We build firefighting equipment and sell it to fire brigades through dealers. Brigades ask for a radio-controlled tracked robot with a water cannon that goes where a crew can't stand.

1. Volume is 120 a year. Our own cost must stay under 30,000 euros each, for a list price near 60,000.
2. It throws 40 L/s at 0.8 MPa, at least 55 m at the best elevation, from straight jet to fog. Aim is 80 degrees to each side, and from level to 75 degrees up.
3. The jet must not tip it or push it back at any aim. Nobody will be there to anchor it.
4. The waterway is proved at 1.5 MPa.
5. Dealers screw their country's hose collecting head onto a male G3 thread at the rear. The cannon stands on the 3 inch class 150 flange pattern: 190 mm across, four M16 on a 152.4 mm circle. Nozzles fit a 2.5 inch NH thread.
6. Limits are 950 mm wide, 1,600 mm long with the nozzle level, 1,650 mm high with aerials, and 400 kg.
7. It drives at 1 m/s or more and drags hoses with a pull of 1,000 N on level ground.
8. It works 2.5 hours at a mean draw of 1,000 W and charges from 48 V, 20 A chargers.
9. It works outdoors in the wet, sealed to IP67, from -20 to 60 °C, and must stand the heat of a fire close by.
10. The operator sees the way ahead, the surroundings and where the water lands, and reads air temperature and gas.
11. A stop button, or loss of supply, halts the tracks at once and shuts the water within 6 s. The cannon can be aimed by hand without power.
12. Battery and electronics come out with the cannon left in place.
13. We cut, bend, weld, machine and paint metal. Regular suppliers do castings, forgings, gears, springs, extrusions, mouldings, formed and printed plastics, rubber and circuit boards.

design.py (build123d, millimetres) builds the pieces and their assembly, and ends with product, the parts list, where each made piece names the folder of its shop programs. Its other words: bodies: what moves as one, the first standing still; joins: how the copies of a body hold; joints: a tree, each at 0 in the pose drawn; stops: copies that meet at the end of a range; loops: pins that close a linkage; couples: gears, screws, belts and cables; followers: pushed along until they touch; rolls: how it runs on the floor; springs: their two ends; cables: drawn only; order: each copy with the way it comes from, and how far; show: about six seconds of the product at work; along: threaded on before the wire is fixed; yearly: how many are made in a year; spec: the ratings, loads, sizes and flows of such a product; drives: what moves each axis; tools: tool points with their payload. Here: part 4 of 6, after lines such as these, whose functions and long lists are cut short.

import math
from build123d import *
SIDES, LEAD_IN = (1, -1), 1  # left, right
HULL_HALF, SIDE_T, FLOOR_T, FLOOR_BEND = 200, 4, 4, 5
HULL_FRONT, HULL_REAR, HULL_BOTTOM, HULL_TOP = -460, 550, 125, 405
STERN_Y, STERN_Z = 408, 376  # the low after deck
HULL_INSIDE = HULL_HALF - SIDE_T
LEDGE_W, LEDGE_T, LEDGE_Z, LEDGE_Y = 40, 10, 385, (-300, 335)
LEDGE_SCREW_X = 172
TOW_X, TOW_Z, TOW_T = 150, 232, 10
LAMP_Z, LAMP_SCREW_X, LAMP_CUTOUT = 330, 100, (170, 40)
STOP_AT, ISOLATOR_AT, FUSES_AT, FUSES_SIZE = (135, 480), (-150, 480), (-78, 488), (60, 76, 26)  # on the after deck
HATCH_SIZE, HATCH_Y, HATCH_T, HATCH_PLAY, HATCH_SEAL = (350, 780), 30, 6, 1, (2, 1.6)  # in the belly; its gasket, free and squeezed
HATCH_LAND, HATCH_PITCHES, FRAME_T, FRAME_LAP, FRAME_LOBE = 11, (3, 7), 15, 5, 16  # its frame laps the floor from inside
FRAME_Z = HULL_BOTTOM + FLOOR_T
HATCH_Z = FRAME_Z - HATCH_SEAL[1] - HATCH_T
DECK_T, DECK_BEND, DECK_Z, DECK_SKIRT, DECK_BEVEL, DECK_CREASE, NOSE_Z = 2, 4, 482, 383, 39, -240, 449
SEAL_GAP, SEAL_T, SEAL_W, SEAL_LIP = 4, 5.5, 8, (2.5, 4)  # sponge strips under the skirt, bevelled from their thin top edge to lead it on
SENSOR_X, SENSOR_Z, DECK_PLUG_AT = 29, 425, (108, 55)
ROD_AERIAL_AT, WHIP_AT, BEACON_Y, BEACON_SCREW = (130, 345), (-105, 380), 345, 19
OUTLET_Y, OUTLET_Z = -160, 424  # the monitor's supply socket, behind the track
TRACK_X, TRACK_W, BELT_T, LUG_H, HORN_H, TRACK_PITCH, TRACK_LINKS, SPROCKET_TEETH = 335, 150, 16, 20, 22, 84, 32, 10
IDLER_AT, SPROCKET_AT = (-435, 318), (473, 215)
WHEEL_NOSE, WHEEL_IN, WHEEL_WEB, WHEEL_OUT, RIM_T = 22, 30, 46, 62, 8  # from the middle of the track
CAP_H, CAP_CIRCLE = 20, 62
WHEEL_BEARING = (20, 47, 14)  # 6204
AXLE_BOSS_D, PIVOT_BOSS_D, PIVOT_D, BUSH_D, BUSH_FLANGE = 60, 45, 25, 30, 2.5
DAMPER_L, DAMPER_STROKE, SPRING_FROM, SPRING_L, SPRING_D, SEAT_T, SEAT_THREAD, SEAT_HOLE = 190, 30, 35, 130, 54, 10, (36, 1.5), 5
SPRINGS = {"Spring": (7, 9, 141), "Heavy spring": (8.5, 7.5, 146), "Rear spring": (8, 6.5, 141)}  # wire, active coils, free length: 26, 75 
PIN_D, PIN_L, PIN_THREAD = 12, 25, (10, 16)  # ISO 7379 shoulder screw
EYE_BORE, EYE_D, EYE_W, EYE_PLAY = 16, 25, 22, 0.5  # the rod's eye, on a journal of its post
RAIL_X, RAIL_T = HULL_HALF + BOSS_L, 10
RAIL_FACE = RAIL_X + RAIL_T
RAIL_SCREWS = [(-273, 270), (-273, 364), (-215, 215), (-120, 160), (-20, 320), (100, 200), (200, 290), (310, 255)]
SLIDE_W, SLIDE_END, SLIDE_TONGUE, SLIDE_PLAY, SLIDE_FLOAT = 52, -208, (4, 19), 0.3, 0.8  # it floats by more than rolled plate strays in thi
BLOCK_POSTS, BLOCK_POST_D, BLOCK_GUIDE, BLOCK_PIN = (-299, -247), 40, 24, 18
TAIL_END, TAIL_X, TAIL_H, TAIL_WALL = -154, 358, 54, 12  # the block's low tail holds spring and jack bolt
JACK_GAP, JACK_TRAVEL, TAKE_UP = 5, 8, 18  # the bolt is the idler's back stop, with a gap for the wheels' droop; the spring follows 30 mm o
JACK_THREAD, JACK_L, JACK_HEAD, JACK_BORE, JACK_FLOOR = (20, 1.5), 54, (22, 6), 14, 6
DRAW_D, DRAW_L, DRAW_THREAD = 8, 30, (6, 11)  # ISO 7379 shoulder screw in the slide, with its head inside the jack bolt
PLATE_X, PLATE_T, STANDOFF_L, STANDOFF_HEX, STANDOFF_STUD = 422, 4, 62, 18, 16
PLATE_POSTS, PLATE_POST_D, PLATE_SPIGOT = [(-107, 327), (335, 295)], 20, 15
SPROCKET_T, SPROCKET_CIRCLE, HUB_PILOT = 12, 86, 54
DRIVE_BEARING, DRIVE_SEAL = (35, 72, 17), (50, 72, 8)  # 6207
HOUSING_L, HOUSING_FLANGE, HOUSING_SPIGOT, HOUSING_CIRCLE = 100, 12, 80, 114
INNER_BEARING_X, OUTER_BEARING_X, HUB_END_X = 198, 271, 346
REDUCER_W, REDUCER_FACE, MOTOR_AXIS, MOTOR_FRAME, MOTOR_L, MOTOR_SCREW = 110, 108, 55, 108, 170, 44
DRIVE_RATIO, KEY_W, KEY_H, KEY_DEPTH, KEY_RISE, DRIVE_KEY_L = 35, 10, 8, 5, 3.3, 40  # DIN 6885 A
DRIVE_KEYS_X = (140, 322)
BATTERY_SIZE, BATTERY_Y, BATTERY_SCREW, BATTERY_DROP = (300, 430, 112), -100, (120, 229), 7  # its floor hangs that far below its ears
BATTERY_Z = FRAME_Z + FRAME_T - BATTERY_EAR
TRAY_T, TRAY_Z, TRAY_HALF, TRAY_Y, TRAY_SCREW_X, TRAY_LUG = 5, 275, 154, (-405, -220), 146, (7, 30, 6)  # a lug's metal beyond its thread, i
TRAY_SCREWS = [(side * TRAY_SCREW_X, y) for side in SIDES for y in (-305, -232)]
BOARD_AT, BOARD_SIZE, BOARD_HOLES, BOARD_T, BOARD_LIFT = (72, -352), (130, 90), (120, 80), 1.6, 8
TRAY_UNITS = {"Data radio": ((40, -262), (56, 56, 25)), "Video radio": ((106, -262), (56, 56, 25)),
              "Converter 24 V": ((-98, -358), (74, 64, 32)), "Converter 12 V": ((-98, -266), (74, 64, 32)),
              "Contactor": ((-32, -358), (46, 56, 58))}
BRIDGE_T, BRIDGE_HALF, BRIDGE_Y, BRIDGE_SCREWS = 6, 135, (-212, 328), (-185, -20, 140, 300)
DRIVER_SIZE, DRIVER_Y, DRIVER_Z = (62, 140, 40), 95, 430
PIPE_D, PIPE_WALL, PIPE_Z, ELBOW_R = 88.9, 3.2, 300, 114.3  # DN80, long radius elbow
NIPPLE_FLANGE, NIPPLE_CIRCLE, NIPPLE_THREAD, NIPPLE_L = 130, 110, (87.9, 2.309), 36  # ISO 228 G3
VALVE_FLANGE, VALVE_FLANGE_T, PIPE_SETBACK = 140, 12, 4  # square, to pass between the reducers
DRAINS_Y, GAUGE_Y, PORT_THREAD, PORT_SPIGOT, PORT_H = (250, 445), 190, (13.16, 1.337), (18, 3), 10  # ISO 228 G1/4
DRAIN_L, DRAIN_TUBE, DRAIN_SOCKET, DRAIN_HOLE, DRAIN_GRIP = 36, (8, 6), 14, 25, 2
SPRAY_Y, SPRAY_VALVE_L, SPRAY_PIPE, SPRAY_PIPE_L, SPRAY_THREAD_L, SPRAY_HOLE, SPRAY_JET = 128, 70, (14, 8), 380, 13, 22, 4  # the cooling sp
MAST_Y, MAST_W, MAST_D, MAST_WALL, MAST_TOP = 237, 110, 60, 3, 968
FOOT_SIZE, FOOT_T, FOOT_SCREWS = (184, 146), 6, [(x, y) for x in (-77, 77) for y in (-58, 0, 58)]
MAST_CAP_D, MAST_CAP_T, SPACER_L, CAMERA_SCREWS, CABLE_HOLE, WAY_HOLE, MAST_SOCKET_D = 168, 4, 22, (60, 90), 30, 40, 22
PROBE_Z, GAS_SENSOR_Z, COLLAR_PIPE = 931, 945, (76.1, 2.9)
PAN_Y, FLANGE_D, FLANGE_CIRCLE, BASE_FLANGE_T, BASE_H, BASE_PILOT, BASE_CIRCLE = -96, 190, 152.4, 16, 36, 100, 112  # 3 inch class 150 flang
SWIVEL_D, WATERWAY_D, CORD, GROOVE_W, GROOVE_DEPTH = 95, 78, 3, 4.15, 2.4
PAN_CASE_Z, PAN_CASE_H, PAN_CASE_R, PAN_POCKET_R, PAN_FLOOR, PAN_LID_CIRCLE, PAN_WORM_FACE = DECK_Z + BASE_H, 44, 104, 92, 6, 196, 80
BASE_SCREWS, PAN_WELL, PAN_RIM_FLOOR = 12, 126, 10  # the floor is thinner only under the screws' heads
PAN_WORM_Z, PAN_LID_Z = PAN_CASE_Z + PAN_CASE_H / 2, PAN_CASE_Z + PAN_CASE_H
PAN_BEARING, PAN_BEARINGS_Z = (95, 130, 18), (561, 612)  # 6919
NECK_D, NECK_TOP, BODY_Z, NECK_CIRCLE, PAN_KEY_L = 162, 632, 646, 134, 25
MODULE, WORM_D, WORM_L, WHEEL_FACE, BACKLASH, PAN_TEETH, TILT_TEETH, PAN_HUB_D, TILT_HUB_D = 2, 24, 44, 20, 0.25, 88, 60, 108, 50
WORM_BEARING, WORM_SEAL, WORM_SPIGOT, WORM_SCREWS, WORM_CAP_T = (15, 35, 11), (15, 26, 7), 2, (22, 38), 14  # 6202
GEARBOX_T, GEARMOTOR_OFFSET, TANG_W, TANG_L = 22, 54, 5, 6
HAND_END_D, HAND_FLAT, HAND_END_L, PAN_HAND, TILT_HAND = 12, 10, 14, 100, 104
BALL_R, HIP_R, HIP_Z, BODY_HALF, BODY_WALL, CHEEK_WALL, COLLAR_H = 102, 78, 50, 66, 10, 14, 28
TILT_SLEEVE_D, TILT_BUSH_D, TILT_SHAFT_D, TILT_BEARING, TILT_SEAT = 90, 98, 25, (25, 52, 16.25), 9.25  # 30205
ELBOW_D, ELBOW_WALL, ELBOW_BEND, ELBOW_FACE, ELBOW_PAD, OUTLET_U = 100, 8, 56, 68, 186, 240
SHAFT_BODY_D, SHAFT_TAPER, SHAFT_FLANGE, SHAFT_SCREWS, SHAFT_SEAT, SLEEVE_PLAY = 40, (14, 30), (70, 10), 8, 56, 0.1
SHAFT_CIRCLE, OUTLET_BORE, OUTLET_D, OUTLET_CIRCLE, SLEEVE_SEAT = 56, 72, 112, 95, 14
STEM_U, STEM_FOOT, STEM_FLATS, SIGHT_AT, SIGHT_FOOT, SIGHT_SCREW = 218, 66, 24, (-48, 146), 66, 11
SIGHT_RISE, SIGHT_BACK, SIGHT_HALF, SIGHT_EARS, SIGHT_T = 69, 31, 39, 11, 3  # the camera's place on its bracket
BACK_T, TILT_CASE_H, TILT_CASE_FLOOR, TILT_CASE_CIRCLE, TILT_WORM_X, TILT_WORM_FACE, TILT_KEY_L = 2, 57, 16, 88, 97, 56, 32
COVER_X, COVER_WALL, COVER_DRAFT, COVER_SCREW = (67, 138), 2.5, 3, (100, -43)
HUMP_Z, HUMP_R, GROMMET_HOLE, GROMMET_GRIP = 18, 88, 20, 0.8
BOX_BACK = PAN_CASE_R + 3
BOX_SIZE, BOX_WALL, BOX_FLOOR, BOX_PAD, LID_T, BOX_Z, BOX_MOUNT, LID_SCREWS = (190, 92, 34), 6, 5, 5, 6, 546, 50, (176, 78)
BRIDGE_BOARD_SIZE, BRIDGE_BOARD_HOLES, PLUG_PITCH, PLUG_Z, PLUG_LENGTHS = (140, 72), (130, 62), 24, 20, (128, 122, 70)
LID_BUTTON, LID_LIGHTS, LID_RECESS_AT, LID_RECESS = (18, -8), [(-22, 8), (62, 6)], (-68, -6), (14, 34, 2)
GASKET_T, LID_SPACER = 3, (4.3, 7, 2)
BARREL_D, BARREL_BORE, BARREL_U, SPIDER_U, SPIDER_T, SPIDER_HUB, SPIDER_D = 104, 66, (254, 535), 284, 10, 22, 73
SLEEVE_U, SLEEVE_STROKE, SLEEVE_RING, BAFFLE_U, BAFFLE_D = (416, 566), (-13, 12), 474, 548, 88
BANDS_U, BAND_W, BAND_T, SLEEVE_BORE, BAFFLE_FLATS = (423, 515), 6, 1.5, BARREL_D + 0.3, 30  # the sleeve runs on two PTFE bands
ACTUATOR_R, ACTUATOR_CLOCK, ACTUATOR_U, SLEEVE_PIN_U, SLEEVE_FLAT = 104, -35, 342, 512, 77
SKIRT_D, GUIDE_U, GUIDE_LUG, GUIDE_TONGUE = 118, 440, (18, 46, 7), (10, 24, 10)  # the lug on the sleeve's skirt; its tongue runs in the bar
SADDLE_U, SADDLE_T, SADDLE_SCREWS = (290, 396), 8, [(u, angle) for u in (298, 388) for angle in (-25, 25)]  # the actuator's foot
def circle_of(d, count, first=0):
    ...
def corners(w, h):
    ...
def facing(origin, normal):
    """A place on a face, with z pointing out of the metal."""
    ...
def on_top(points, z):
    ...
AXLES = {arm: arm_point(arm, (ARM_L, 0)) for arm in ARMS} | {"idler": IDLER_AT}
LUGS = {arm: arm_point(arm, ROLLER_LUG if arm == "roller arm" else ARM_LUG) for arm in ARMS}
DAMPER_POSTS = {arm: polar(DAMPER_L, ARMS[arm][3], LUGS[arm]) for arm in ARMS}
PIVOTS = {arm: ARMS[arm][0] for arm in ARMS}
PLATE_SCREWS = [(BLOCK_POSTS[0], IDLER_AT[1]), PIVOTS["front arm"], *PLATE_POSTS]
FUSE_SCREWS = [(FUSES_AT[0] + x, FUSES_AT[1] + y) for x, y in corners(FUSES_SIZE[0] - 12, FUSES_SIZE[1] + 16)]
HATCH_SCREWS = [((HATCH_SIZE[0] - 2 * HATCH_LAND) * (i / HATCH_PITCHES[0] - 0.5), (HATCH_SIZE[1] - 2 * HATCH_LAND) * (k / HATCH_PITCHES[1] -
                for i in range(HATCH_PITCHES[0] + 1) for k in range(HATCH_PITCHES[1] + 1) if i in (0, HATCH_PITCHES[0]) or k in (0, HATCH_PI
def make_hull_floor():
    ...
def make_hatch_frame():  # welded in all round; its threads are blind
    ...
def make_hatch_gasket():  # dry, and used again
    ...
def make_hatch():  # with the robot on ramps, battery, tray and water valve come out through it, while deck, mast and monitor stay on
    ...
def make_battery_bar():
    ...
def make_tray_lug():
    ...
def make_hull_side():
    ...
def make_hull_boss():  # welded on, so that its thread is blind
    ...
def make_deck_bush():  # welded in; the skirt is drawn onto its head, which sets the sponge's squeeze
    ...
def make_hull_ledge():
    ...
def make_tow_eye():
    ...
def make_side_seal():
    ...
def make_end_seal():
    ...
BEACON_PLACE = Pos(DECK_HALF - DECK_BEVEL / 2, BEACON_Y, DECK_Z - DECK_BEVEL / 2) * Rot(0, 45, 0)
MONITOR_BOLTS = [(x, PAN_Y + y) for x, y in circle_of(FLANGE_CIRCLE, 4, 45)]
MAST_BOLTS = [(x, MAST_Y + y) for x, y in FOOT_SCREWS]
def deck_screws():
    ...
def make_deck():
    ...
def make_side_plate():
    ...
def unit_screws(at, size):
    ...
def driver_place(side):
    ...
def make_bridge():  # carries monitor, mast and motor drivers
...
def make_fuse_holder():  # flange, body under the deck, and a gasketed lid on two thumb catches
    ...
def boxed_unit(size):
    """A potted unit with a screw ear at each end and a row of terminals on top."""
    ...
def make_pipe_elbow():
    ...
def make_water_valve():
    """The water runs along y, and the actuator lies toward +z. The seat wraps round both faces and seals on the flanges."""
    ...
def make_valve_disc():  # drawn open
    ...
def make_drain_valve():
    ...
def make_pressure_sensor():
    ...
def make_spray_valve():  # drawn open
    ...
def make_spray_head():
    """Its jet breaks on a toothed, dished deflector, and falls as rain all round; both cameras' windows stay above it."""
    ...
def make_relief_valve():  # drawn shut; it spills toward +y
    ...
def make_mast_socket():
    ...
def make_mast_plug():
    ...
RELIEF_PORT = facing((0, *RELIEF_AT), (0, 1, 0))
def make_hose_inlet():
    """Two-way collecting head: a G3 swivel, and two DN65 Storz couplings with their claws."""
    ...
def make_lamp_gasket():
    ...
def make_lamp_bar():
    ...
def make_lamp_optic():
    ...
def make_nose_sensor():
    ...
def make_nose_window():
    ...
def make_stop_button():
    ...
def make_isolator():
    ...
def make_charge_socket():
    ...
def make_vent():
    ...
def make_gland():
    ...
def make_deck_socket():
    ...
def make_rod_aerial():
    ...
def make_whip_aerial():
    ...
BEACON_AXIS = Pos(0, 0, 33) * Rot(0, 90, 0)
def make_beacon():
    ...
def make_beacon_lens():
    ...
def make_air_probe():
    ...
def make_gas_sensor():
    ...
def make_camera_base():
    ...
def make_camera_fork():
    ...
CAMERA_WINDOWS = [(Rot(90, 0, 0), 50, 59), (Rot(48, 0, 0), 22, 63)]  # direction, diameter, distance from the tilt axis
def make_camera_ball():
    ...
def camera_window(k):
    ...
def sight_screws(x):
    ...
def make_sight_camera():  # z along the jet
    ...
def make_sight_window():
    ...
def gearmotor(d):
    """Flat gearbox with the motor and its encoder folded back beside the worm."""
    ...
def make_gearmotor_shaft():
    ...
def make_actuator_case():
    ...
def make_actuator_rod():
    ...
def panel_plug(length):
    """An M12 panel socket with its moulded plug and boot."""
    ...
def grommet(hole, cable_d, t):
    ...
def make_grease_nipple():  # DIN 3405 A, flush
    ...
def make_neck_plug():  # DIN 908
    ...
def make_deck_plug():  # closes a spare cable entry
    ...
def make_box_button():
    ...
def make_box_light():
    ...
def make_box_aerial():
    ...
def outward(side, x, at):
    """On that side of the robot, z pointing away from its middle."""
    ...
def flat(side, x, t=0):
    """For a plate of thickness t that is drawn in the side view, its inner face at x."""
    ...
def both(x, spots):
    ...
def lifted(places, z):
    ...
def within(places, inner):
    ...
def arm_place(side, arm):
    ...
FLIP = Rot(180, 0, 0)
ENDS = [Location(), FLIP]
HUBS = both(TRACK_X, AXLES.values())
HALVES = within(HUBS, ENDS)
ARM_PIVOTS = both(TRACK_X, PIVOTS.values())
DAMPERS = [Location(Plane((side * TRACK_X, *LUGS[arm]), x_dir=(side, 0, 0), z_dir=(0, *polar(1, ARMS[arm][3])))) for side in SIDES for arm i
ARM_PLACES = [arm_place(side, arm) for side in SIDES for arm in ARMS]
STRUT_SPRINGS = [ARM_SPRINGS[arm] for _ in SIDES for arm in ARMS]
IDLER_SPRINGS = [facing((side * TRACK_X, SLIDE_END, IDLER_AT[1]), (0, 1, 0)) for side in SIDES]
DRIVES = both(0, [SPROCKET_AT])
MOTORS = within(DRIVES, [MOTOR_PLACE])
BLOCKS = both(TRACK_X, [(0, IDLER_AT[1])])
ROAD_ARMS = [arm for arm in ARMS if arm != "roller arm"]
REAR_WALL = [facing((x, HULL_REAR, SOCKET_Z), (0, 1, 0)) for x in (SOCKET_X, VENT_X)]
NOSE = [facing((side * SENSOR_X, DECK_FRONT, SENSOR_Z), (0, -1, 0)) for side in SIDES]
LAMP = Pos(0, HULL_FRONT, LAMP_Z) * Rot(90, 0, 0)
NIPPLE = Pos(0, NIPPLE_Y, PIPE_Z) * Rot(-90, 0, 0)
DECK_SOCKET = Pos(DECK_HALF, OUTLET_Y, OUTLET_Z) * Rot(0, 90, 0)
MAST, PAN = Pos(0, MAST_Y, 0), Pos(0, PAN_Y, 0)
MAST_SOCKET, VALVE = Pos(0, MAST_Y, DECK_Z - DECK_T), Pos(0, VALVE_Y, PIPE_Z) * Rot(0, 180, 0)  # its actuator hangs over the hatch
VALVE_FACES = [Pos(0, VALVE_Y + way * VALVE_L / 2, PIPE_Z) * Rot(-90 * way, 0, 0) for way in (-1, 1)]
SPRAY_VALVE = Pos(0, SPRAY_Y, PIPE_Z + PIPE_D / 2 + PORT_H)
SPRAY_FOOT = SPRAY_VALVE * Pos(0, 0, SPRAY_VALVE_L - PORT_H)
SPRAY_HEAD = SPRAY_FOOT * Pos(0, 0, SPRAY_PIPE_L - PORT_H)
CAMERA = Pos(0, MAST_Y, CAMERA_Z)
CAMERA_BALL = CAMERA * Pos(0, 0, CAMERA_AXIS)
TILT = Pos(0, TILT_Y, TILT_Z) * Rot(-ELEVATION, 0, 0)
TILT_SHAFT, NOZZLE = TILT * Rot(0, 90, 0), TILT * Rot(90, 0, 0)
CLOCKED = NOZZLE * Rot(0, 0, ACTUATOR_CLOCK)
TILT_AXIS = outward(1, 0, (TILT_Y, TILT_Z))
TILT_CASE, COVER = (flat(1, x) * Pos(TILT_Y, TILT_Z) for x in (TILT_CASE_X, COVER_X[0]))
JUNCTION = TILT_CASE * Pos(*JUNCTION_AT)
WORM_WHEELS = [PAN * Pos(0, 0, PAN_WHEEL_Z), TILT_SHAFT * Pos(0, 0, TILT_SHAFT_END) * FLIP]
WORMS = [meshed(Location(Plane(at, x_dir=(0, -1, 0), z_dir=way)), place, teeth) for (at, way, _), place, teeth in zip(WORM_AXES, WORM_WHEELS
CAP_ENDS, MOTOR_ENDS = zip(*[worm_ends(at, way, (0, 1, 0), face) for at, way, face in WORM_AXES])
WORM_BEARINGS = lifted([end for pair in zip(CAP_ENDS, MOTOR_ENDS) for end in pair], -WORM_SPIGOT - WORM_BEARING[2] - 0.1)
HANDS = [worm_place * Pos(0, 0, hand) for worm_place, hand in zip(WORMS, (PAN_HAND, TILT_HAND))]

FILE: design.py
BOX = Pos(0, PAN_Y - BOX_BACK, BOX_Z) * Rot(90, 0, 0)
LID = BOX * Pos(0, 0, BOX_SIZE[2] + LID_SPACER[2])
SIGHT = TILT * SIGHT_PLACE * Pos(0, SIGHT_BACK, SIGHT_RISE) * Rot(90, 0, 0)
SLEEVE_PIN = CLOCKED * facing((0, 0, SLEEVE_PIN_U), (1, 0, 0))
BOARD, HATCH = Pos(*BOARD_AT, TRAY_Z), Pos(0, HATCH_Y, HATCH_Z)
BATTERY_FEET = [(x, BATTERY_Y + y) for x, y in corners(2 * BATTERY_SCREW[0], 2 * BATTERY_SCREW[1])]


def halves_of(*names):
    return [HALVES[2 * (len(AXLES) * s + list(AXLES).index(name)) + k] for s in (0, 1) for name in names for k in (0, 1)]


PLACES = {
    "Hull floor": [Location()], "Hull side": [flat(side, HULL_INSIDE, SIDE_T) for side in SIDES],
    "Hull boss": both(HULL_HALF, RAIL_SCREWS),
    "Hatch frame": [Pos(0, HATCH_Y, FRAME_Z)], "Hatch gasket": [Pos(0, HATCH_Y, FRAME_Z - sum(HATCH_SEAL) / 2)], "Hatch": [HATCH], "Hatch screw": [HATCH * p * FLIP for p in on_top(HATCH_SCREWS, 0)],
    "Battery bar": on_top([(0, BATTERY_Y + way * BATTERY_SCREW[1]) for way in SIDES], FRAME_Z + FRAME_T),
    "Tray lug": [Pos(x, y, TRAY_Z) * Rot(0, 0, 180 * (x < 0)) for x, y in TRAY_SCREWS],
    "Hull ledge": [Pos(side * LEDGE_SCREW_X, 0, LEDGE_Z - LEDGE_T / 2) * Rot(0, 90 - 90 * side, 0) for side in SIDES],
    "Tow eye": [flat(side, TOW_X, TOW_T) * Pos(HULL_REAR, TOW_Z) for side in SIDES],
    "Side seal": [Pos(side * HULL_HALF, (HULL_FRONT + STERN_Y) / 2, HULL_TOP) * Rot(0, 0, 90 * side) * Rot(90, 0, 0) for side in SIDES],
    "End seal": [Pos(0, y, HULL_TOP) * Rot(0, 0, turn) * Rot(90, 0, 0) for y, turn in ((HULL_FRONT, 0), (STERN_Y, 180))],
    "Deck bush": lifted(deck_screws(), -SEAL_GAP - DECK_T), "Deck": [Location()], "Deck plug": on_top([DECK_PLUG_AT], DECK_Z), "Deck screw, thread lock": deck_screws(),
    "Bridge": [Location()], "Bridge screw, thread lock": on_top([(side * LEDGE_SCREW_X, y) for side in SIDES for y in BRIDGE_SCREWS], LEDGE_Z + BRIDGE_T),
    "Tray": [Location()], "Tray screw, thread lock": [p * FLIP for p in on_top(TRAY_SCREWS, TRAY_Z - TRAY_T)],
    **{name: [Pos(*at, TRAY_Z)] for name, (at, _) in TRAY_UNITS.items()},
    "Motor driver": [driver_place(side) for side in SIDES],
    "Unit screw, thread lock": on_top([p for unit in TRAY_UNITS.values() for p in unit_screws(*unit)], TRAY_Z + 3) + within([driver_place(side) for side in SIDES], on_top(unit_screws((0, 0), DRIVER_SIZE), 3)),
    "Board spacer": within([BOARD], on_top(corners(*BOARD_HOLES), 0)), "Controller board": lifted([BOARD], BOARD_LIFT),
    "Controller screw": within([BOARD], on_top(corners(*BOARD_HOLES), BOARD_LIFT + BOARD_T)),
    "Battery": [Pos(0, BATTERY_Y, BATTERY_Z)], "Battery screw, thread lock": [p * FLIP for p in on_top(BATTERY_FEET, BATTERY_Z)],
    "Lamp bar": [LAMP], "Lamp optic": [LAMP], "Lamp gasket": lifted([LAMP], -0.2), "Lamp screw, thread lock": within([LAMP], on_top([(side * LAMP_SCREW_X, 0) for side in SIDES], 8)),
    "Stop button": on_top([STOP_AT], STERN_Z), "Isolator switch": on_top([ISOLATOR_AT], STERN_Z), "Switch nut": [p * FLIP for p in on_top([STOP_AT, ISOLATOR_AT], STERN_Z - FLOOR_T) + lifted([MAST_SOCKET], -BRIDGE_T)],
    "Fuse holder": on_top([FUSES_AT], STERN_Z), "Fuse holder screw": on_top(FUSE_SCREWS, STERN_Z + 3),
    "Mast socket": [MAST_SOCKET], "Mast plug": [MAST_SOCKET],
    "Charge socket": REAR_WALL[:1], "Hull vent": REAR_WALL[1:],
    "Temperature sensor": NOSE[:1], "Driving camera": NOSE[1:], "Sensor window": NOSE[:1], "Driving camera window": NOSE[1:],
    "Panel nut": [p * FLIP for p in lifted(NOSE, -DECK_T) + lifted(REAR_WALL[:1], -FLOOR_T)],
    "Rod aerial": on_top([ROD_AERIAL_AT], DECK_Z), "Whip aerial": on_top([WHIP_AT], DECK_Z), "Deck socket": [DECK_SOCKET],
    "Deck nut": [p * FLIP for p in lifted(on_top([ROD_AERIAL_AT, WHIP_AT], DECK_Z) + [DECK_SOCKET], -DECK_T)],
    "Beacon": [BEACON_PLACE], "Beacon lens": [BEACON_PLACE * BEACON_AXIS * Pos(0, 0, -30)], "Beacon screw, thread lock": [BEACON_PLACE * Pos(0, side * BEACON_SCREW, -DECK_T) * FLIP for side in SIDES],

    "Rail": [flat(side, RAIL_X, RAIL_T) for side in SIDES], "Rail screw": both(RAIL_FACE, RAIL_SCREWS),
    "Rail doubler": [flat(side, RAIL_FACE, RAIL_T) * Pos(sum(BLOCK_POSTS) / 2, IDLER_AT[1]) for side in SIDES],

    "Pivot post": both(RAIL_FACE, PIVOTS.values()), "Damper post": both(RAIL_FACE, DAMPER_POSTS.values()),
    "Tensioner post": both(RAIL_FACE, [(y, IDLER_AT[1]) for y in BLOCK_POSTS]), "Plate post": both(RAIL_FACE, PLATE_POSTS),
    "Road arm": [arm_place(side, arm) for side in SIDES for arm in ROAD_ARMS], "Roller arm": [arm_place(side, "roller arm") for side in SIDES],
    "Idler slide": [flat(side, TRACK_X) * Pos(*IDLER_AT) for side in SIDES],
    "Pivot boss": ARM_PLACES, "Pivot nipple": within(ARM_PLACES, [ARM_NIPPLE]), "Pivot bush": lifted(within(ARM_PIVOTS, ENDS), WHEEL_NOSE - BUSH_FLANGE),
    "Pivot washer": lifted(ARM_PIVOTS, WHEEL_NOSE + 0.5), "Pivot screw, thread lock": both(TRACK_X + WHEEL_NOSE + 3, list(PIVOTS.values())[1:]),
    "Axle boss": HUBS, "Axle": HUBS,
    "Wheel bearing outer ring": lifted(HALVES, WHEEL_NOSE - WHEEL_BEARING[2]), "Wheel bearing inner ring": lifted(HALVES, WHEEL_NOSE - WHEEL_BEARING[2]),
    "Front wheel": halves_of("front arm"), "Road wheel": halves_of("middle arm", "rear arm", "roller arm"), "Idler wheel": halves_of("idler"),
    "Axle washer": lifted(HALVES, WHEEL_WEB), "Axle screw, thread lock": lifted(HALVES, WHEEL_WEB + 4),
    "Wheel cap": lifted(HALVES, WHEEL_WEB), "Cap screw": within(HALVES, on_top(circle_of(CAP_CIRCLE, 4), WHEEL_WEB + CAP_H)),
    "Damper body": DAMPERS, "Damper rod": DAMPERS, "Spring seat": lifted(DAMPERS, SEAT_Z),
    **{name: [p for p, kind in zip(lifted(DAMPERS, SPRING_FROM), STRUT_SPRINGS) if kind == name] for name in SPRINGS},
    "Damper pin, thread lock": both(TRACK_X + (PIN_L + DAMPER_CHEEK) / 2, LUGS.values()),
    "Eye washer": both(TRACK_X + (EYE_W + EYE_PLAY) / 2, DAMPER_POSTS.values()), "Eye screw, thread lock": both(TRACK_X + (EYE_W + EYE_PLAY) / 2 + 2, DAMPER_POSTS.values()),
    "Tensioner block": BLOCKS, "Block washer": both(TRACK_X + WHEEL_NOSE + 0.5, [(y, IDLER_AT[1]) for y in BLOCK_POSTS]),
    "Block screw": both(TRACK_X + WHEEL_NOSE + 3, [(BLOCK_POSTS[1], IDLER_AT[1])]),
    "Idler spring": IDLER_SPRINGS, "Jack bolt": lifted(IDLER_SPRINGS, SLIDE_TONGUE[0] + JACK_GAP + JACK_L), "Draw screw, thread lock": lifted(IDLER_SPRINGS, SLIDE_TONGUE[0] + DRAW_L),
    "Jack lock screw": both(TRACK_X + JACK_THREAD[0] / 2 + 12, [(TAIL_END - TAIL_WALL / 2, IDLER_AT[1])]),
    "Track": [flat(side, TRACK_X) for side in SIDES],
    "Plate standoff": both(PLATE_X - STANDOFF_L, PLATE_SCREWS[:2]), "Side plate": [flat(side, PLATE_X, PLATE_T) for side in SIDES], "Plate screw, thread lock": both(PLATE_X + PLATE_T, PLATE_SCREWS),

    "Reducer case": DRIVES, "Reducer output": DRIVES, "Reducer input": MOTORS,
    "Track motor stator": MOTORS, "Track motor rotor": MOTORS, "Track motor brake": lifted(MOTORS, MOTOR_L), "Track motor encoder": lifted(MOTORS, MOTOR_L + BRAKE_L),
    "Motor screw": within(MOTORS, on_top(corners(2 * MOTOR_SCREW, 2 * MOTOR_SCREW), 12)),
    "Drive housing": DRIVES, "Housing O-ring": lifted(DRIVES, HULL_HALF + GROOVE_DEPTH / 2), "Housing screw": within(DRIVES, on_top(circle_of(HOUSING_CIRCLE, 6, 30), HULL_HALF + HOUSING_FLANGE)),
    "Drive bearing outer ring": within(DRIVES, [Pos(0, 0, INNER_BEARING_X), Pos(0, 0, OUTER_BEARING_X)]), "Drive bearing inner ring": within(DRIVES, [Pos(0, 0, INNER_BEARING_X), Pos(0, 0, OUTER_BEARING_X)]),
    "Drive seal": lifted(DRIVES, HULL_HALF + HOUSING_L - DRIVE_SEAL[2]), "Drive shaft": DRIVES,
    "Drive key": within(DRIVES, [Pos(DRIVE_BEARING[0] / 2 - KEY_DEPTH, 0, x) for x in DRIVE_KEYS_X]),
    "Sprocket hub": DRIVES, "Sprocket": [flat(side, TRACK_X - SPROCKET_T / 2, SPROCKET_T) * Pos(*SPROCKET_AT) for side in SIDES],
    "Sprocket screw, thread lock": within(DRIVES, on_top(circle_of(SPROCKET_CIRCLE, 6, 30), TRACK_X + SPROCKET_T / 2)),
    "Shaft washer": within(DRIVES, [Pos(0, 0, HULL_INSIDE - REDUCER_W) * FLIP, Pos(0, 0, HUB_END_X)]),
    "Shaft screw, thread lock": within(DRIVES, [Pos(0, 0, HULL_INSIDE - REDUCER_W - 6) * FLIP, Pos(0, 0, HUB_END_X + 6)]),

    "Feed pipe": [Pos(0, FEED_Y[0], PIPE_Z) * Rot(-90, 0, 0)], "Pipe elbow": [Pos(0, FEED_Y[0], RISER_Z[0])], "Riser pipe": [PAN * Pos(0, 0, RISER_Z[0])],
    "Riser flange": [PAN * Pos(0, 0, RISER_FLANGE_Z)], "Inlet nipple": [NIPPLE], "Inlet gasket": lifted([NIPPLE], -0.2), "Hose inlet": [NIPPLE], "Swivel gasket": lifted([NIPPLE], NIPPLE_L + 14 - 0.3),
    "Inlet pipe": [Pos(0, INLET_Y[0], PIPE_Z) * Rot(-90, 0, 0)], "Water valve": [VALVE], "Valve disc": [VALVE], "Pipe boss": PORTS,
    "Valve flange": VALVE_FACES, **{name: within([face], on_top(circle_of(FLANGE_CIRCLE, 4, 45), VALVE_FLANGE_T)) for name, face in zip(("Valve screw", "Valve nut"), VALVE_FACES)},
    "Relief valve": [Pos((NIPPLE * RELIEF_PORT).position) * Rot(0, 180, 0)],
    "Spray valve": [SPRAY_VALVE], "Spray pipe": [SPRAY_FOOT], "Spray head": [SPRAY_HEAD], "Spray grommet": [Pos(0, SPRAY_Y, DECK_Z - DECK_T)],
    "Drain valve": lifted(PORTS[:2], PORT_H), "Pressure sensor": lifted(PORTS[2:3], PORT_H),
    "Drain tube": on_top([(0, y) for y in DRAINS_Y], HULL_BOTTOM - 6), "Drain grommet": [Pos(0, DRAINS_Y[0], HATCH_Z)], "Drain gland": [Pos(0, DRAINS_Y[1], FRAME_Z)],
    "Inlet screw": within([NIPPLE], on_top(circle_of(NIPPLE_CIRCLE, 4, 45), HULL_REAR - NIPPLE_Y)),

    "Mast foot": [MAST * Pos(0, 0, DECK_Z)], "Mast tube": [MAST * Pos(0, 0, DECK_Z + FOOT_T)], "Mast disc": lifted([MAST], MAST_TOP) + lifted([CAMERA], -MAST_CAP_T),
    "Mast screw, thread lock": on_top(MAST_BOLTS, DECK_Z + FOOT_T), "Camera spacer": within([MAST], on_top(corners(*CAMERA_SCREWS), MAST_TOP + MAST_CAP_T)),
    "Edge grommet": lifted([MAST], DECK_Z) + [outward(1, BRIDGE_HALF - BRIDGE_T, (OUTLET_Y, DRIVER_Z + 2))], "Camera grommet": lifted([MAST], MAST_TOP),
    "Camera collar": lifted([MAST], MAST_TOP + MAST_CAP_T), "Camera screw": [MAST * p * FLIP for p in on_top(corners(*CAMERA_SCREWS), MAST_TOP)],
    "Air probe": [facing((0, MAST_Y - MAST_D / 2, PROBE_Z), (0, -1, 0))], "Gas sensor": [facing((MAST_W / 2, MAST_Y, GAS_SENSOR_Z), (1, 0, 0))],
    "Camera base": [CAMERA], "Camera fork": [CAMERA], "Camera ball": [CAMERA_BALL], "Camera window": [CAMERA_BALL * CAMERA_WINDOWS[0][0]], "Camera lamp window": [CAMERA_BALL * CAMERA_WINDOWS[1][0]],

    "Monitor base": lifted([PAN], DECK_Z), "Monitor stud": on_top(MONITOR_BOLTS, DECK_Z + BASE_FLANGE_T + 11),
    "Monitor washer": on_top(MONITOR_BOLTS, DECK_Z + BASE_FLANGE_T), "Monitor nut": on_top(MONITOR_BOLTS, DECK_Z + BASE_FLANGE_T + 2.5),  # run down with a socket before the gear case goes on; thin, so that a spanner takes the whole monitor off again
    "Swivel O-ring": [PAN * Pos(0, 0, z) for z in (RISER_FLANGE_Z + RISER_RING, BASE_RINGS[0], BODY_RING, BASE_RINGS[1])],
    "Pan gear case": lifted([PAN], PAN_CASE_Z), "Pan case screw": within([PAN], on_top(circle_of(BASE_CIRCLE, BASE_SCREWS), PAN_CASE_Z + PAN_FLOOR)),
    "Pan housing": [PAN], "Pan housing screw": within([PAN], on_top(PAN_LID_SCREWS, PAN_LID_Z + 8)),
    "Pan bearing outer ring": [PAN * Pos(0, 0, z) for z in PAN_BEARINGS_Z], "Pan bearing inner ring": [PAN * Pos(0, 0, z) for z in PAN_BEARINGS_Z],
    "Swivel tube": [PAN], "Neck screw": [PAN * p * FLIP for p in on_top(circle_of(NECK_CIRCLE, 6), NECK_TOP + 9)],
    "Pan key": [PAN * Pos(SWIVEL_D / 2 - KEY_DEPTH, 0, PAN_KEY_Z)], "Pan worm wheel": WORM_WHEELS[:1], "Pan circlip": lifted([PAN], CIRCLIP_Z - CIRCLIP_T),
    "Pan stop screw, thread lock": within(WORM_WHEELS[:1], on_top(PAN_STOPS[:1], WHEEL_FACE)) + [PAN * p * FLIP for p in on_top(PAN_STOPS[1:], PAN_LID_Z - 3)],
    "Pan worm": WORMS[:1], "Tilt worm": WORMS[1:], "Worm bearing outer ring": WORM_BEARINGS, "Worm bearing inner ring": WORM_BEARINGS,
    "Worm cap": list(CAP_ENDS), "Worm seal": lifted(CAP_ENDS, WORM_CAP_T - WORM_SEAL[2]), "Worm cap screw": within(CAP_ENDS, on_top(corners(*WORM_SCREWS), WORM_CAP_T - 6)),
    "Pan gearmotor": [MOTOR_ENDS[0]], "Tilt gearmotor": [MOTOR_ENDS[1]], "Gearmotor screw": within(MOTOR_ENDS, on_top(corners(*WORM_SCREWS), GEARBOX_T)),
    "Pan gearmotor shaft": [WORMS[0] * FLIP * Pos(0, 0, PAN_WORM_FACE)], "Tilt gearmotor shaft": [WORMS[1] * FLIP * Pos(0, 0, TILT_WORM_FACE)],
    "Pan knob": HANDS[:1], "Tilt handwheel": HANDS[1:], "Handwheel screw": lifted(HANDS, HAND_END_L + 4),
    "Monitor body": lifted([PAN], BODY_Z), "Tilt bush": lifted([TILT_AXIS], -BODY_HALF),
    "Seal bush": [TILT_AXIS], "Neck plug": [PAN * NECK_PLUG], "Worm nipple": [PAN * Pos(0, 0, PAN_CASE_Z) * PAN_NIPPLE, TILT_CASE * TILT_NIPPLE], "Tilt stop screw, thread lock": [WORM_WHEELS[1] * HUB_SCREW],
    "Tilt bearing outer ring": lifted([TILT_AXIS], TILT_BEARING_X), "Tilt bearing inner ring": lifted([TILT_AXIS], TILT_BEARING_X),
    "Outlet elbow": [TILT], "Tilt sleeve": [TILT_SHAFT], "Tilt O-ring": [TILT_SHAFT * Pos(0, 0, x) for x in TILT_RINGS],
    "Tilt shaft": [TILT_SHAFT], "Shaft root O-ring": lifted([TILT_SHAFT], SHAFT_RINGS[0]), "Shaft O-ring": [TILT_SHAFT * Pos(0, 0, x) for x in SHAFT_RINGS[1:]],
    "Tilt shaft screw": [TILT_SHAFT * p * FLIP for p in on_top(SHAFT_HOLES, -ELBOW_PAD - SHAFT_FLANGE[1])],
    "Tilt key": [TILT_SHAFT * Pos(TILT_SHAFT_D / 2 - 4, 0, TILT_KEY_X)], "Tilt worm wheel": WORM_WHEELS[1:],
    "Tilt end plate": lifted([TILT_SHAFT], TILT_SHAFT_END), "Tilt wheel screw, thread lock": lifted([TILT_SHAFT], TILT_SHAFT_END + END_PLATE_T), "Gear case cap": lifted([TILT_CASE], TILT_CASE_H),
    "Cover back": [COVER], "Tilt gear case": [TILT_CASE], "Tilt case screw": within([TILT_CASE], on_top(circle_of(TILT_CASE_CIRCLE, 4, 45), TILT_CASE_FLOOR - 9)),
    "Grommet": within([COVER], on_top(BACK_HOLES, BODY_HALF - COVER_X[0])), "Junction box": [JUNCTION], "Junction screw": within([JUNCTION], on_top(unit_screws((0, 0), JUNCTION_SIZE), 3)),
    "Weld nut": [p * FLIP for p in within([JUNCTION], on_top(unit_screws((0, 0), JUNCTION_SIZE), -BACK_T)) + lifted(within([COVER], cover_screws()), -COVER_WALL - BACK_T)],
    "Drive cover": [COVER], "Cover screw": lifted(within([COVER], cover_screws()), 0.04),
    "Control box": [BOX], "Box screw": within([BOX], on_top([(side * BOX_MOUNT, 0) for side in SIDES], BOX_FLOOR)),
    "Monitor board": lifted([BOX], BOX_FLOOR + BOX_PAD), "Monitor board screw": within([BOX], on_top(corners(*BRIDGE_BOARD_HOLES), BOX_FLOOR + BOX_PAD + BOARD_T)),
    "Lid gasket": lifted([LID], -(LID_SPACER[2] + GASKET_T) / 2), "Lid spacer": within([BOX], on_top(corners(*LID_SCREWS), BOX_SIZE[2])), "Control lid": [LID], "Lid screw": within([LID], on_top(corners(*LID_SCREWS), LID_T - 3)),
    "Box button": within([LID], on_top([LID_BUTTON], LID_T)), "Box light": within([LID], on_top(LID_LIGHTS, LID_T)), "Box aerial": [BOX * BOX_AERIAL], "Cable gland": [BOX * BOX_GLAND],
    **{name: [BOX * p] for name, p in zip(("Pan encoder plug", "Pan motor plug", "Supply plug"), box_plugs())},
    "Brass stem": [TILT * Pos(0, -STEM_U, STEM_FOOT)],
    "Sight bracket": [TILT * SIGHT_PLACE], "Bracket screw, thread lock": within([TILT * SIGHT_PLACE], on_top([(side * SIGHT_SCREW, 0) for side in SIDES], SIGHT_T)),
    "Sight camera": [SIGHT], "Sight window": [SIGHT], "Sight screw, thread lock": within([SIGHT], sight_screws(SIGHT_HALF)),

    "Outlet adapter": [NOZZLE], "Adapter O-ring": lifted([NOZZLE], ADAPTER_RING), "Adapter screw": within([NOZZLE], on_top(circle_of(OUTLET_CIRCLE, 6), BARREL_U[0] - 7)),
    "Nozzle barrel": [CLOCKED], "Nozzle gasket": lifted([NOZZLE], SPIDER_U - 3), "Nozzle spider": lifted([NOZZLE], SPIDER_U), "Baffle stem": [NOZZLE], "Baffle": [NOZZLE],
    "Sleeve O-ring": lifted([NOZZLE], SLEEVE_RING), "Pattern sleeve": [CLOCKED], "Actuator case": [CLOCKED], "Actuator rod": [CLOCKED],
    "Actuator screw": within([CLOCKED], saddle_screws(SADDLE_T)), "Guide band": [NOZZLE * Pos(0, 0, u) for u in BANDS_U], "Sleeve top screw": [CLOCKED * SLEEVE_TOP],
    "Guide lug": [CLOCKED * Pos(0, SKIRT_D / 2, GUIDE_U) * Location(Plane.ZX)],
    "Sleeve spacer": lifted([SLEEVE_PIN], SLEEVE_FLAT), "Sleeve washer": lifted([SLEEVE_PIN], ACTUATOR_R + 10), "Sleeve screw, thread lock": lifted([SLEEVE_PIN], ACTUATOR_R + 12),
}


def copies(name, piece):
    return [place * piece for place in PLACES[name]]


if __name__ == "__main__":
    assembly = Compound(children=[
        *copies("Hull floor", make_hull_floor()),  # Hull floor
        *copies("Hull side", make_hull_side()),  # Hull side
        *copies("Hull boss", make_hull_boss()),  # Hull boss
        *copies("Hull ledge", make_hull_ledge()),  # Hull ledge
        *copies("Hatch frame", make_hatch_frame()),  # Hatch frame
        *copies("Hatch gasket", make_hatch_gasket()),  # Hatch gasket
        *copies("Hatch", make_hatch()),  # Hatch
        *copies("Hatch screw", make_hatch_screw()),  # Hatch screw
        *copies("Battery bar", make_battery_bar()),  # Battery bar
        *copies("Tray lug", make_tray_lug()),  # Tray lug
        *copies("Tow eye", make_tow_eye()),  # Tow eye
        *copies("Deck bush", make_deck_bush()),  # Deck bush
        *copies("Side seal", make_side_seal()),  # Side seal
        *copies("End seal", make_end_seal()),  # End seal
        *copies("Deck", make_deck()),  # Deck
        *copies("Deck screw, thread lock", button_screw(5, 12)),  # Deck screw, thread lock
        *copies("Deck plug", make_deck_plug()),  # Deck plug
        *copies("Bridge", make_bridge()),  # Bridge
        *copies("Bridge screw, thread lock", cap_screw(8, 16)),  # Bridge screw, thread lock
        *copies("Tray", make_tray()),  # Tray
        *copies("Tray screw, thread lock", cap_screw(6, 12)),  # Tray screw, thread lock
        *copies("Data radio", boxed_unit(TRAY_UNITS["Data radio"][1])),  # Data radio
        *copies("Video radio", boxed_unit(TRAY_UNITS["Video radio"][1])),  # Video radio
        *copies("Converter 24 V", boxed_unit(TRAY_UNITS["Converter 24 V"][1])),  # Converter 24 V
        *copies("Converter 12 V", boxed_unit(TRAY_UNITS["Converter 12 V"][1])),  # Converter 12 V
        *copies("Contactor", boxed_unit(TRAY_UNITS["Contactor"][1])),  # Contactor
        *copies("Fuse holder", make_fuse_holder()),  # Fuse holder
        *copies("Fuse holder screw", button_screw(4, 8)),  # Fuse holder screw
        *copies("Motor driver", boxed_unit(DRIVER_SIZE)),  # Motor driver
        *copies("Unit screw, thread lock", cap_screw(4, 8)),  # Unit screw, thread lock
        *copies("Board spacer", ring(3.2, 6, BOARD_LIFT)),  # Board spacer
        *copies("Controller board", make_controller_board()),  # Controller board
        *copies("Controller screw", cap_screw(3, 14)),  # Controller screw
        *copies("Battery", make_battery()),  # Battery
        *copies("Battery screw, thread lock", cap_screw(8, 16)),  # Battery screw, thread lock
        *copies("Lamp bar", make_lamp_bar()),  # Lamp bar
        *copies("Lamp optic", make_lamp_optic()),  # Lamp optic
        *copies("Lamp gasket", make_lamp_gasket()),  # Lamp gasket
        *copies("Lamp screw, thread lock", button_screw(4, 12)),  # Lamp screw, thread lock
        *copies("Stop button", make_stop_button()),  # Stop button
        *copies("Isolator switch", make_isolator()),  # Isolator switch
        *copies("Switch nut", nut(22, 27, 4)),  # Switch nut
        *copies("Charge socket", make_charge_socket()),  # Charge socket
        *copies("Hull vent", make_vent()),  # Hull vent
        *copies("Temperature sensor", make_nose_sensor()),  # Temperature sensor
        *copies("Driving camera", make_nose_sensor()),  # Driving camera
        *copies("Sensor window", make_nose_window()),  # Sensor window
        *copies("Driving camera window", make_nose_window()),  # Driving camera window
        *copies("Panel nut", nut(24, 30, 4)),  # Panel nut
        *copies("Rod aerial", make_rod_aerial()),  # Rod aerial
        *copies("Whip aerial", make_whip_aerial()),  # Whip aerial
        *copies("Deck socket", make_deck_socket()),  # Deck socket
        *copies("Cable gland", make_gland()),  # Cable gland
        *copies("Deck nut", nut(16, 20, 4)),  # Deck nut
        *copies("Beacon", make_beacon()),  # Beacon
        *copies("Beacon lens", make_beacon_lens()),  # Beacon lens
        *copies("Beacon screw, thread lock", button_screw(5, 8)),  # Beacon screw, thread lock
        *copies("Rail", make_rail()),  # Rail
        *copies("Rail screw", cap_screw(10, 25)),  # Rail screw
        *copies("Rail doubler", make_rail_doubler()),  # Rail doubler
        *copies("Pivot post", make_pivot_post()),  # Pivot post
        *copies("Damper post", make_damper_post()),  # Damper post
        *copies("Tensioner post", make_tensioner_post()),  # Tensioner post
        *copies("Plate post", make_plate_post()),  # Plate post
        *copies("Road arm", make_road_arm()),  # Road arm
        *copies("Roller arm", make_roller_arm()),  # Roller arm
        *copies("Idler slide", make_idler_slide()),  # Idler slide
        *copies("Pivot boss", make_pivot_boss()),  # Pivot boss
        *copies("Pivot nipple", make_grease_nipple()),  # Pivot nipple
        *copies("Pivot bush", make_pivot_bush()),  # Pivot bush
        *copies("Pivot washer", ring(10.5, 30, 2.5)),  # Pivot washer
        *copies("Pivot screw, thread lock", cap_screw(10, 20)),  # Pivot screw, thread lock
        *copies("Axle boss", make_axle_boss()),  # Axle boss
        *copies("Axle", make_axle()),  # Axle
        *copies("Wheel bearing outer ring", outer_ring(*WHEEL_BEARING)),  # Wheel bearing outer ring
        *copies("Wheel bearing inner ring", inner_ring(*WHEEL_BEARING)),  # Wheel bearing inner ring
        *copies("Front wheel", make_front_wheel()),  # Front wheel
        *copies("Road wheel", make_road_wheel()),  # Road wheel
        *copies("Idler wheel", make_idler_wheel()),  # Idler wheel
        *copies("Axle washer", ring(10.5, 28, 4)),  # Axle washer
        *copies("Axle screw, thread lock", cap_screw(10, 20)),  # Axle screw, thread lock
        *copies("Wheel cap", make_wheel_cap()),  # Wheel cap
        *copies("Cap screw", button_screw(6, 30)),  # Cap screw
        *copies("Damper body", make_damper_body()),  # Damper body
        *copies("Damper rod", make_damper_rod()),  # Damper rod
        *copies("Spring", make_spring()),  # Spring
        *copies("Heavy spring", make_heavy_spring()),  # Heavy spring
        *copies("Rear spring", make_rear_spring()),  # Rear spring
        *copies("Idler spring", make_idler_spring()),  # Idler spring
        *copies("Spring seat", make_spring_seat()),  # Spring seat
        *copies("Damper pin, thread lock", shoulder_screw(PIN_D, PIN_L, PIN_THREAD)),  # Damper pin, thread lock
        *copies("Eye washer", ring(8.4, 24, 2)),  # Eye washer
        *copies("Eye screw, thread lock", cap_screw(8, 12)),  # Eye screw, thread lock
        *copies("Tensioner block", make_tensioner_block()),  # Tensioner block
        *copies("Block washer", ring(10.5, 30, 2.5)),  # Block washer
        *copies("Block screw", cap_screw(10, 20)),  # Block screw
        *copies("Jack bolt", make_jack_bolt()),  # Jack bolt
        *copies("Jack lock screw", make_jack_lock_screw()),  # Jack lock screw
        *copies("Draw screw, thread lock", shoulder_screw(DRAW_D, DRAW_L, DRAW_THREAD)),  # Draw screw, thread lock
        *copies("Track", make_track()),  # Track
        *copies("Plate standoff", make_plate_standoff()),  # Plate standoff
        *copies("Side plate", make_side_plate()),  # Side plate
        *copies("Plate screw, thread lock", button_screw(8, 16)),  # Plate screw, thread lock
        *copies("Reducer case", make_reducer_case()),  # Reducer case
        *copies("Reducer output", make_reducer_output()),  # Reducer output
        *copies("Reducer input", make_reducer_input()),  # Reducer input
        *copies("Track motor stator", make_motor_stator()),  # Track motor stator
        *copies("Track motor rotor", make_motor_rotor()),  # Track motor rotor
        *copies("Track motor brake", make_motor_brake()),  # Track motor brake
        *copies("Track motor encoder", make_motor_encoder()),  # Track motor encoder
        *copies("Motor screw", cap_screw(8, 25)),  # Motor screw
        *copies("Drive housing", make_drive_housing()),  # Drive housing
        *copies("Housing O-ring", o_ring(130)),  # Housing O-ring
        *copies("Housing screw", cap_screw(8, 30)),  # Housing screw
        *copies("Drive bearing outer ring", outer_ring(*DRIVE_BEARING)),  # Drive bearing outer ring

        *copies("Drive bearing inner ring", inner_ring(*DRIVE_BEARING)),  # Drive bearing inner ring
        *copies("Drive seal", shaft_seal(*DRIVE_SEAL)),  # Drive seal
        *copies("Drive shaft", make_drive_shaft()),  # Drive shaft
        *copies("Drive key", parallel_key(KEY_W, KEY_H, DRIVE_KEY_L)),  # Drive key
        *copies("Sprocket hub", make_sprocket_hub()),  # Sprocket hub
        *copies("Sprocket", make_sprocket()),  # Sprocket
        *copies("Sprocket screw, thread lock", cap_screw(10, 30)),  # Sprocket screw, thread lock
        *copies("Shaft washer", ring(17, 45, 6)),  # Shaft washer
        *copies("Shaft screw, thread lock", cap_screw(16, 30)),  # Shaft screw, thread lock
        *copies("Feed pipe", make_feed_pipe()),  # Feed pipe
        *copies("Inlet pipe", make_inlet_pipe()),  # Inlet pipe
        *copies("Water valve", make_water_valve()),  # Water valve
        *copies("Valve disc", make_valve_disc()),  # Valve disc
        *copies("Valve flange", make_valve_flange()),  # Valve flange
        *copies("Valve screw", cap_screw(16, 90)),  # Valve screw
        *copies("Valve nut", nut(16, 24, 14.8)),  # Valve nut
        *copies("Relief valve", make_relief_valve()),  # Relief valve
        *copies("Spray valve", make_spray_valve()),  # Spray valve
        *copies("Spray pipe", make_spray_pipe()),  # Spray pipe
        *copies("Spray head", make_spray_head()),  # Spray head
        *copies("Spray grommet", grommet(SPRAY_HOLE, SPRAY_PIPE[0] - GROMMET_GRIP, DECK_T)),  # Spray grommet
        *copies("Pipe boss", make_pipe_boss()),  # Pipe boss
        *copies("Pressure sensor", make_pressure_sensor()),  # Pressure sensor
        *copies("Drain valve", make_drain_valve()),  # Drain valve
        *copies("Drain tube", make_drain_tube()),  # Drain tube
        *copies("Drain gland", make_gland()),  # Drain gland
        *copies("Drain grommet", grommet(DRAIN_HOLE, DRAIN_TUBE[0] - DRAIN_GRIP, HATCH_T)),  # Drain grommet
        *copies("Pipe elbow", make_pipe_elbow()),  # Pipe elbow
        *copies("Riser pipe", make_riser_pipe()),  # Riser pipe
        *copies("Riser flange", make_riser_flange()),  # Riser flange
        *copies("Inlet nipple", make_inlet_nipple()),  # Inlet nipple
        *copies("Inlet gasket", make_inlet_gasket()),  # Inlet gasket
        *copies("Hose inlet", make_hose_inlet()),  # Hose inlet
        *copies("Swivel gasket", ring(77, 87, 3)),  # Swivel gasket
        *copies("Inlet screw", cap_screw(8, 20)),  # Inlet screw
        *copies("Mast foot", make_mast_foot()),  # Mast foot
        *copies("Mast tube", make_mast_tube()),  # Mast tube
        *copies("Mast disc", make_mast_disc()),  # Mast disc
        *copies("Mast screw, thread lock", button_screw(6, 16)),  # Mast screw, thread lock
        *copies("Mast socket", make_mast_socket()),  # Mast socket
        *copies("Mast plug", make_mast_plug()),  # Mast plug
        *copies("Edge grommet", grommet(WAY_HOLE, WAY_HOLE - 6, FOOT_T)),  # Edge grommet
        *copies("Camera grommet", grommet(CABLE_HOLE, 7, MAST_CAP_T)),  # Camera grommet
        *copies("Camera spacer", make_camera_spacer()),  # Camera spacer
        *copies("Camera collar", make_camera_collar()),  # Camera collar
        *copies("Camera screw", cap_screw(6, 40)),  # Camera screw
        *copies("Air probe", make_air_probe()),  # Air probe
        *copies("Gas sensor", make_gas_sensor()),  # Gas sensor
        *copies("Camera base", make_camera_base()),  # Camera base
        *copies("Camera fork", make_camera_fork()),  # Camera fork
        *copies("Camera ball", make_camera_ball()),  # Camera ball
        *copies("Camera window", camera_window(0)),  # Camera window
        *copies("Camera lamp window", camera_window(1)),  # Camera lamp window
        *copies("Monitor base", make_monitor_base()),  # Monitor base
        *copies("Monitor stud", round_part([(16, -55, 0)], edge=1)),  # Monitor stud
        *copies("Monitor washer", ring(17, 28, 2.5)),  # Monitor washer
        *copies("Monitor nut", nut(16, 24, 8)),  # Monitor nut
        *copies("Swivel O-ring", o_ring(90)),  # Swivel O-ring
        *copies("Pan gear case", make_pan_case()),  # Pan gear case
        *copies("Pan case screw", button_screw(5, 16)),  # Pan case screw
        *copies("Pan housing", make_pan_housing()),  # Pan housing
        *copies("Pan housing screw", cap_screw(6, 20)),  # Pan housing screw
        *copies("Neck plug", make_neck_plug()),  # Neck plug
        *copies("Pan bearing outer ring", outer_ring(*PAN_BEARING)),  # Pan bearing outer ring
        *copies("Pan bearing inner ring", inner_ring(*PAN_BEARING)),  # Pan bearing inner ring
        *copies("Swivel tube", make_swivel_tube()),  # Swivel tube
        *copies("Neck screw", cap_screw(8, 16)),  # Neck screw
        *copies("Pan key", parallel_key(KEY_W, KEY_H, PAN_KEY_L)),  # Pan key
        *copies("Pan stop screw, thread lock", cap_screw(6, 10)),  # Pan stop screw, thread lock
        *copies("Pan worm wheel", make_pan_wheel()),  # Pan worm wheel
        *copies("Pan circlip", make_circlip()),  # Pan circlip
        *copies("Pan worm", make_pan_worm()),  # Pan worm
        *copies("Tilt worm", make_tilt_worm()),  # Tilt worm
        *copies("Worm bearing outer ring", outer_ring(*WORM_BEARING)),  # Worm bearing outer ring
        *copies("Worm bearing inner ring", inner_ring(*WORM_BEARING)),  # Worm bearing inner ring
        *copies("Worm cap", make_worm_cap()),  # Worm cap
        *copies("Worm seal", shaft_seal(*WORM_SEAL)),  # Worm seal
        *copies("Worm cap screw", cap_screw(4, 16)),  # Worm cap screw
        *copies("Worm nipple", make_grease_nipple()),  # Worm nipple
        *copies("Pan gearmotor", gearmotor(41)),  # Pan gearmotor
        *copies("Pan gearmotor shaft", make_gearmotor_shaft()),  # Pan gearmotor shaft
        *copies("Tilt gearmotor", gearmotor(47)),  # Tilt gearmotor
        *copies("Tilt gearmotor shaft", make_gearmotor_shaft()),  # Tilt gearmotor shaft
        *copies("Gearmotor screw", cap_screw(4, 30)),  # Gearmotor screw
        *copies("Pan knob", make_pan_knob()),  # Pan knob
        *copies("Tilt handwheel", make_tilt_handwheel()),  # Tilt handwheel
        *copies("Handwheel screw", button_screw(4, 12)),  # Handwheel screw
        *copies("Monitor body", make_monitor_body()),  # Monitor body
        *copies("Tilt bush", make_tilt_bush()),  # Tilt bush
        *copies("Seal bush", make_seal_bush()),  # Seal bush
        *copies("Tilt bearing outer ring", make_taper_cup()),  # Tilt bearing outer ring
        *copies("Tilt bearing inner ring", make_taper_cone()),  # Tilt bearing inner ring
        *copies("Outlet elbow", make_outlet_elbow()),  # Outlet elbow
        *copies("Tilt sleeve", make_tilt_sleeve()),  # Tilt sleeve
        *copies("Tilt O-ring", o_ring(85)),  # Tilt O-ring
        *copies("Tilt shaft", make_tilt_shaft()),  # Tilt shaft
        *copies("Shaft O-ring", o_ring(20)),  # Shaft O-ring
        *copies("Shaft root O-ring", o_ring(35)),  # Shaft root O-ring
        *copies("Tilt shaft screw", cap_screw(6, 20)),  # Tilt shaft screw
        *copies("Tilt key", parallel_key(TILT_KEY_W, 7, TILT_KEY_L)),  # Tilt key
        *copies("Tilt worm wheel", make_tilt_wheel()),  # Tilt worm wheel
        *copies("Tilt end plate", make_tilt_end_plate()),  # Tilt end plate
        *copies("Tilt wheel screw, thread lock", button_screw(10, 25)),  # Tilt wheel screw, thread lock
        *copies("Gear case cap", make_case_cap()),  # Gear case cap
        *copies("Cover back", make_cover_back()),  # Cover back
        *copies("Tilt gear case", make_tilt_case()),  # Tilt gear case
        *copies("Tilt case screw", cap_screw(8, 20)),  # Tilt case screw
        *copies("Tilt stop screw, thread lock", cap_screw(8, 10)),  # Tilt stop screw, thread lock
        *copies("Grommet", grommet(GROMMET_HOLE, 8, BACK_T)),  # Grommet
        *copies("Junction box", boxed_unit(JUNCTION_SIZE)),  # Junction box
        *copies("Junction screw", cap_screw(4, 8)),  # Junction screw
        *copies("Weld nut", nut(4, 9, 3.5)),  # Weld nut
        *copies("Drive cover", make_drive_cover()),  # Drive cover
        *copies("Cover screw", button_screw(4, 8)),  # Cover screw
        *copies("Control box", make_control_box()),  # Control box
        *copies("Box screw", button_screw(6, 16)),  # Box screw
        *copies("Monitor board", make_monitor_board()),  # Monitor board
        *copies("Monitor board screw", cap_screw(3, 6)),  # Monitor board screw
        *copies("Lid gasket", make_lid_gasket()),  # Lid gasket
        *copies("Lid spacer", ring(*LID_SPACER)),  # Lid spacer
        *copies("Control lid", make_control_lid()),  # Control lid
        *copies("Lid screw", button_screw(4, 12)),  # Lid screw
        *copies("Box button", make_box_button()),  # Box button
        *copies("Box light", make_box_light()),  # Box light
        *copies("Box aerial", make_box_aerial()),  # Box aerial
        *copies("Pan encoder plug", panel_plug(PLUG_LENGTHS[0])),  # Pan encoder plug
        *copies("Pan motor plug", panel_plug(PLUG_LENGTHS[1])),  # Pan motor plug
        *copies("Supply plug", panel_plug(PLUG_LENGTHS[2])),  # Supply plug
        *copies("Brass stem", make_brass_stem()),  # Brass stem
        *copies("Sight bracket", make_sight_bracket()),  # Sight bracket
        *copies("Bracket screw, thread lock", button_screw(5, 10)),  # Bracket screw, thread lock
        *copies("Sight camera", make_sight_camera()),  # Sight camera
        *copies("Sight window", make_sight_window()),  # Sight window
        *copies("Sight screw, thread lock", button_screw(4, 8)),  # Sight screw, thread lock
        *copies("Outlet adapter", make_outlet_adapter()),  # Outlet adapter
        *copies("Adapter O-ring", o_ring(67)),  # Adapter O-ring
        *copies("Adapter screw", cap_screw(6, 16)),  # Adapter screw
        *copies("Nozzle barrel", make_nozzle_barrel()),  # Nozzle barrel
        *copies("Nozzle gasket", make_nozzle_gasket()),  # Nozzle gasket
        *copies("Nozzle spider", make_nozzle_spider()),  # Nozzle spider
        *copies("Baffle stem", make_baffle_stem()),  # Baffle stem
        *copies("Baffle", make_baffle()),  # Baffle
        *copies("Sleeve O-ring", o_ring(99)),  # Sleeve O-ring
        *copies("Pattern sleeve", make_pattern_sleeve()),  # Pattern sleeve
        *copies("Guide lug", make_guide_lug()),  # Guide lug
        *copies("Guide band", make_guide_band()),  # Guide band
        *copies("Sleeve top screw", button_screw(5, 8)),  # Sleeve top screw
        *copies("Actuator case", make_actuator_case()),  # Actuator case
        *copies("Actuator rod", make_actuator_rod()),  # Actuator rod
        *copies("Actuator screw", cap_screw(6, 16)),  # Actuator screw
        *copies("Sleeve spacer", make_sleeve_spacer()),  # Sleeve spacer
        *copies("Sleeve washer", ring(8.4, 24, 2)),  # Sleeve washer
        *copies("Sleeve screw, thread lock", cap_screw(8, 50)),  # Sleeve screw, thread lock
    ])


# ---------------------------------------------------------------- Materials, finishes and bought units
STEEL, STRONG, INOX, RACE = "mild steel S235", "structural steel S355", "stainless steel 304", "bearing steel 100Cr6"
ALUMINIUM, SHEET, CAST, BRONZE = "aluminium 6061-T6", "aluminium 5052-H32", "aluminium A356", "phosphor bronze"
BLACK, MAST_BLACK, RED, FIRE_RED, SILVER, GLASS = "#151516 paint", "#222326 paint", "#ee2a24 paint", "#c4161f paint", "#cfcdc6 paint", "#15181c plastic"
ANODISED, HARD = "#18181a anodised", "#343532 hard anodised"
MOTOR_UNIT = "brushless servo motor 48 V 1100 W 3000 rpm 3.5 N m, with encoder and 10 N m spring brake"
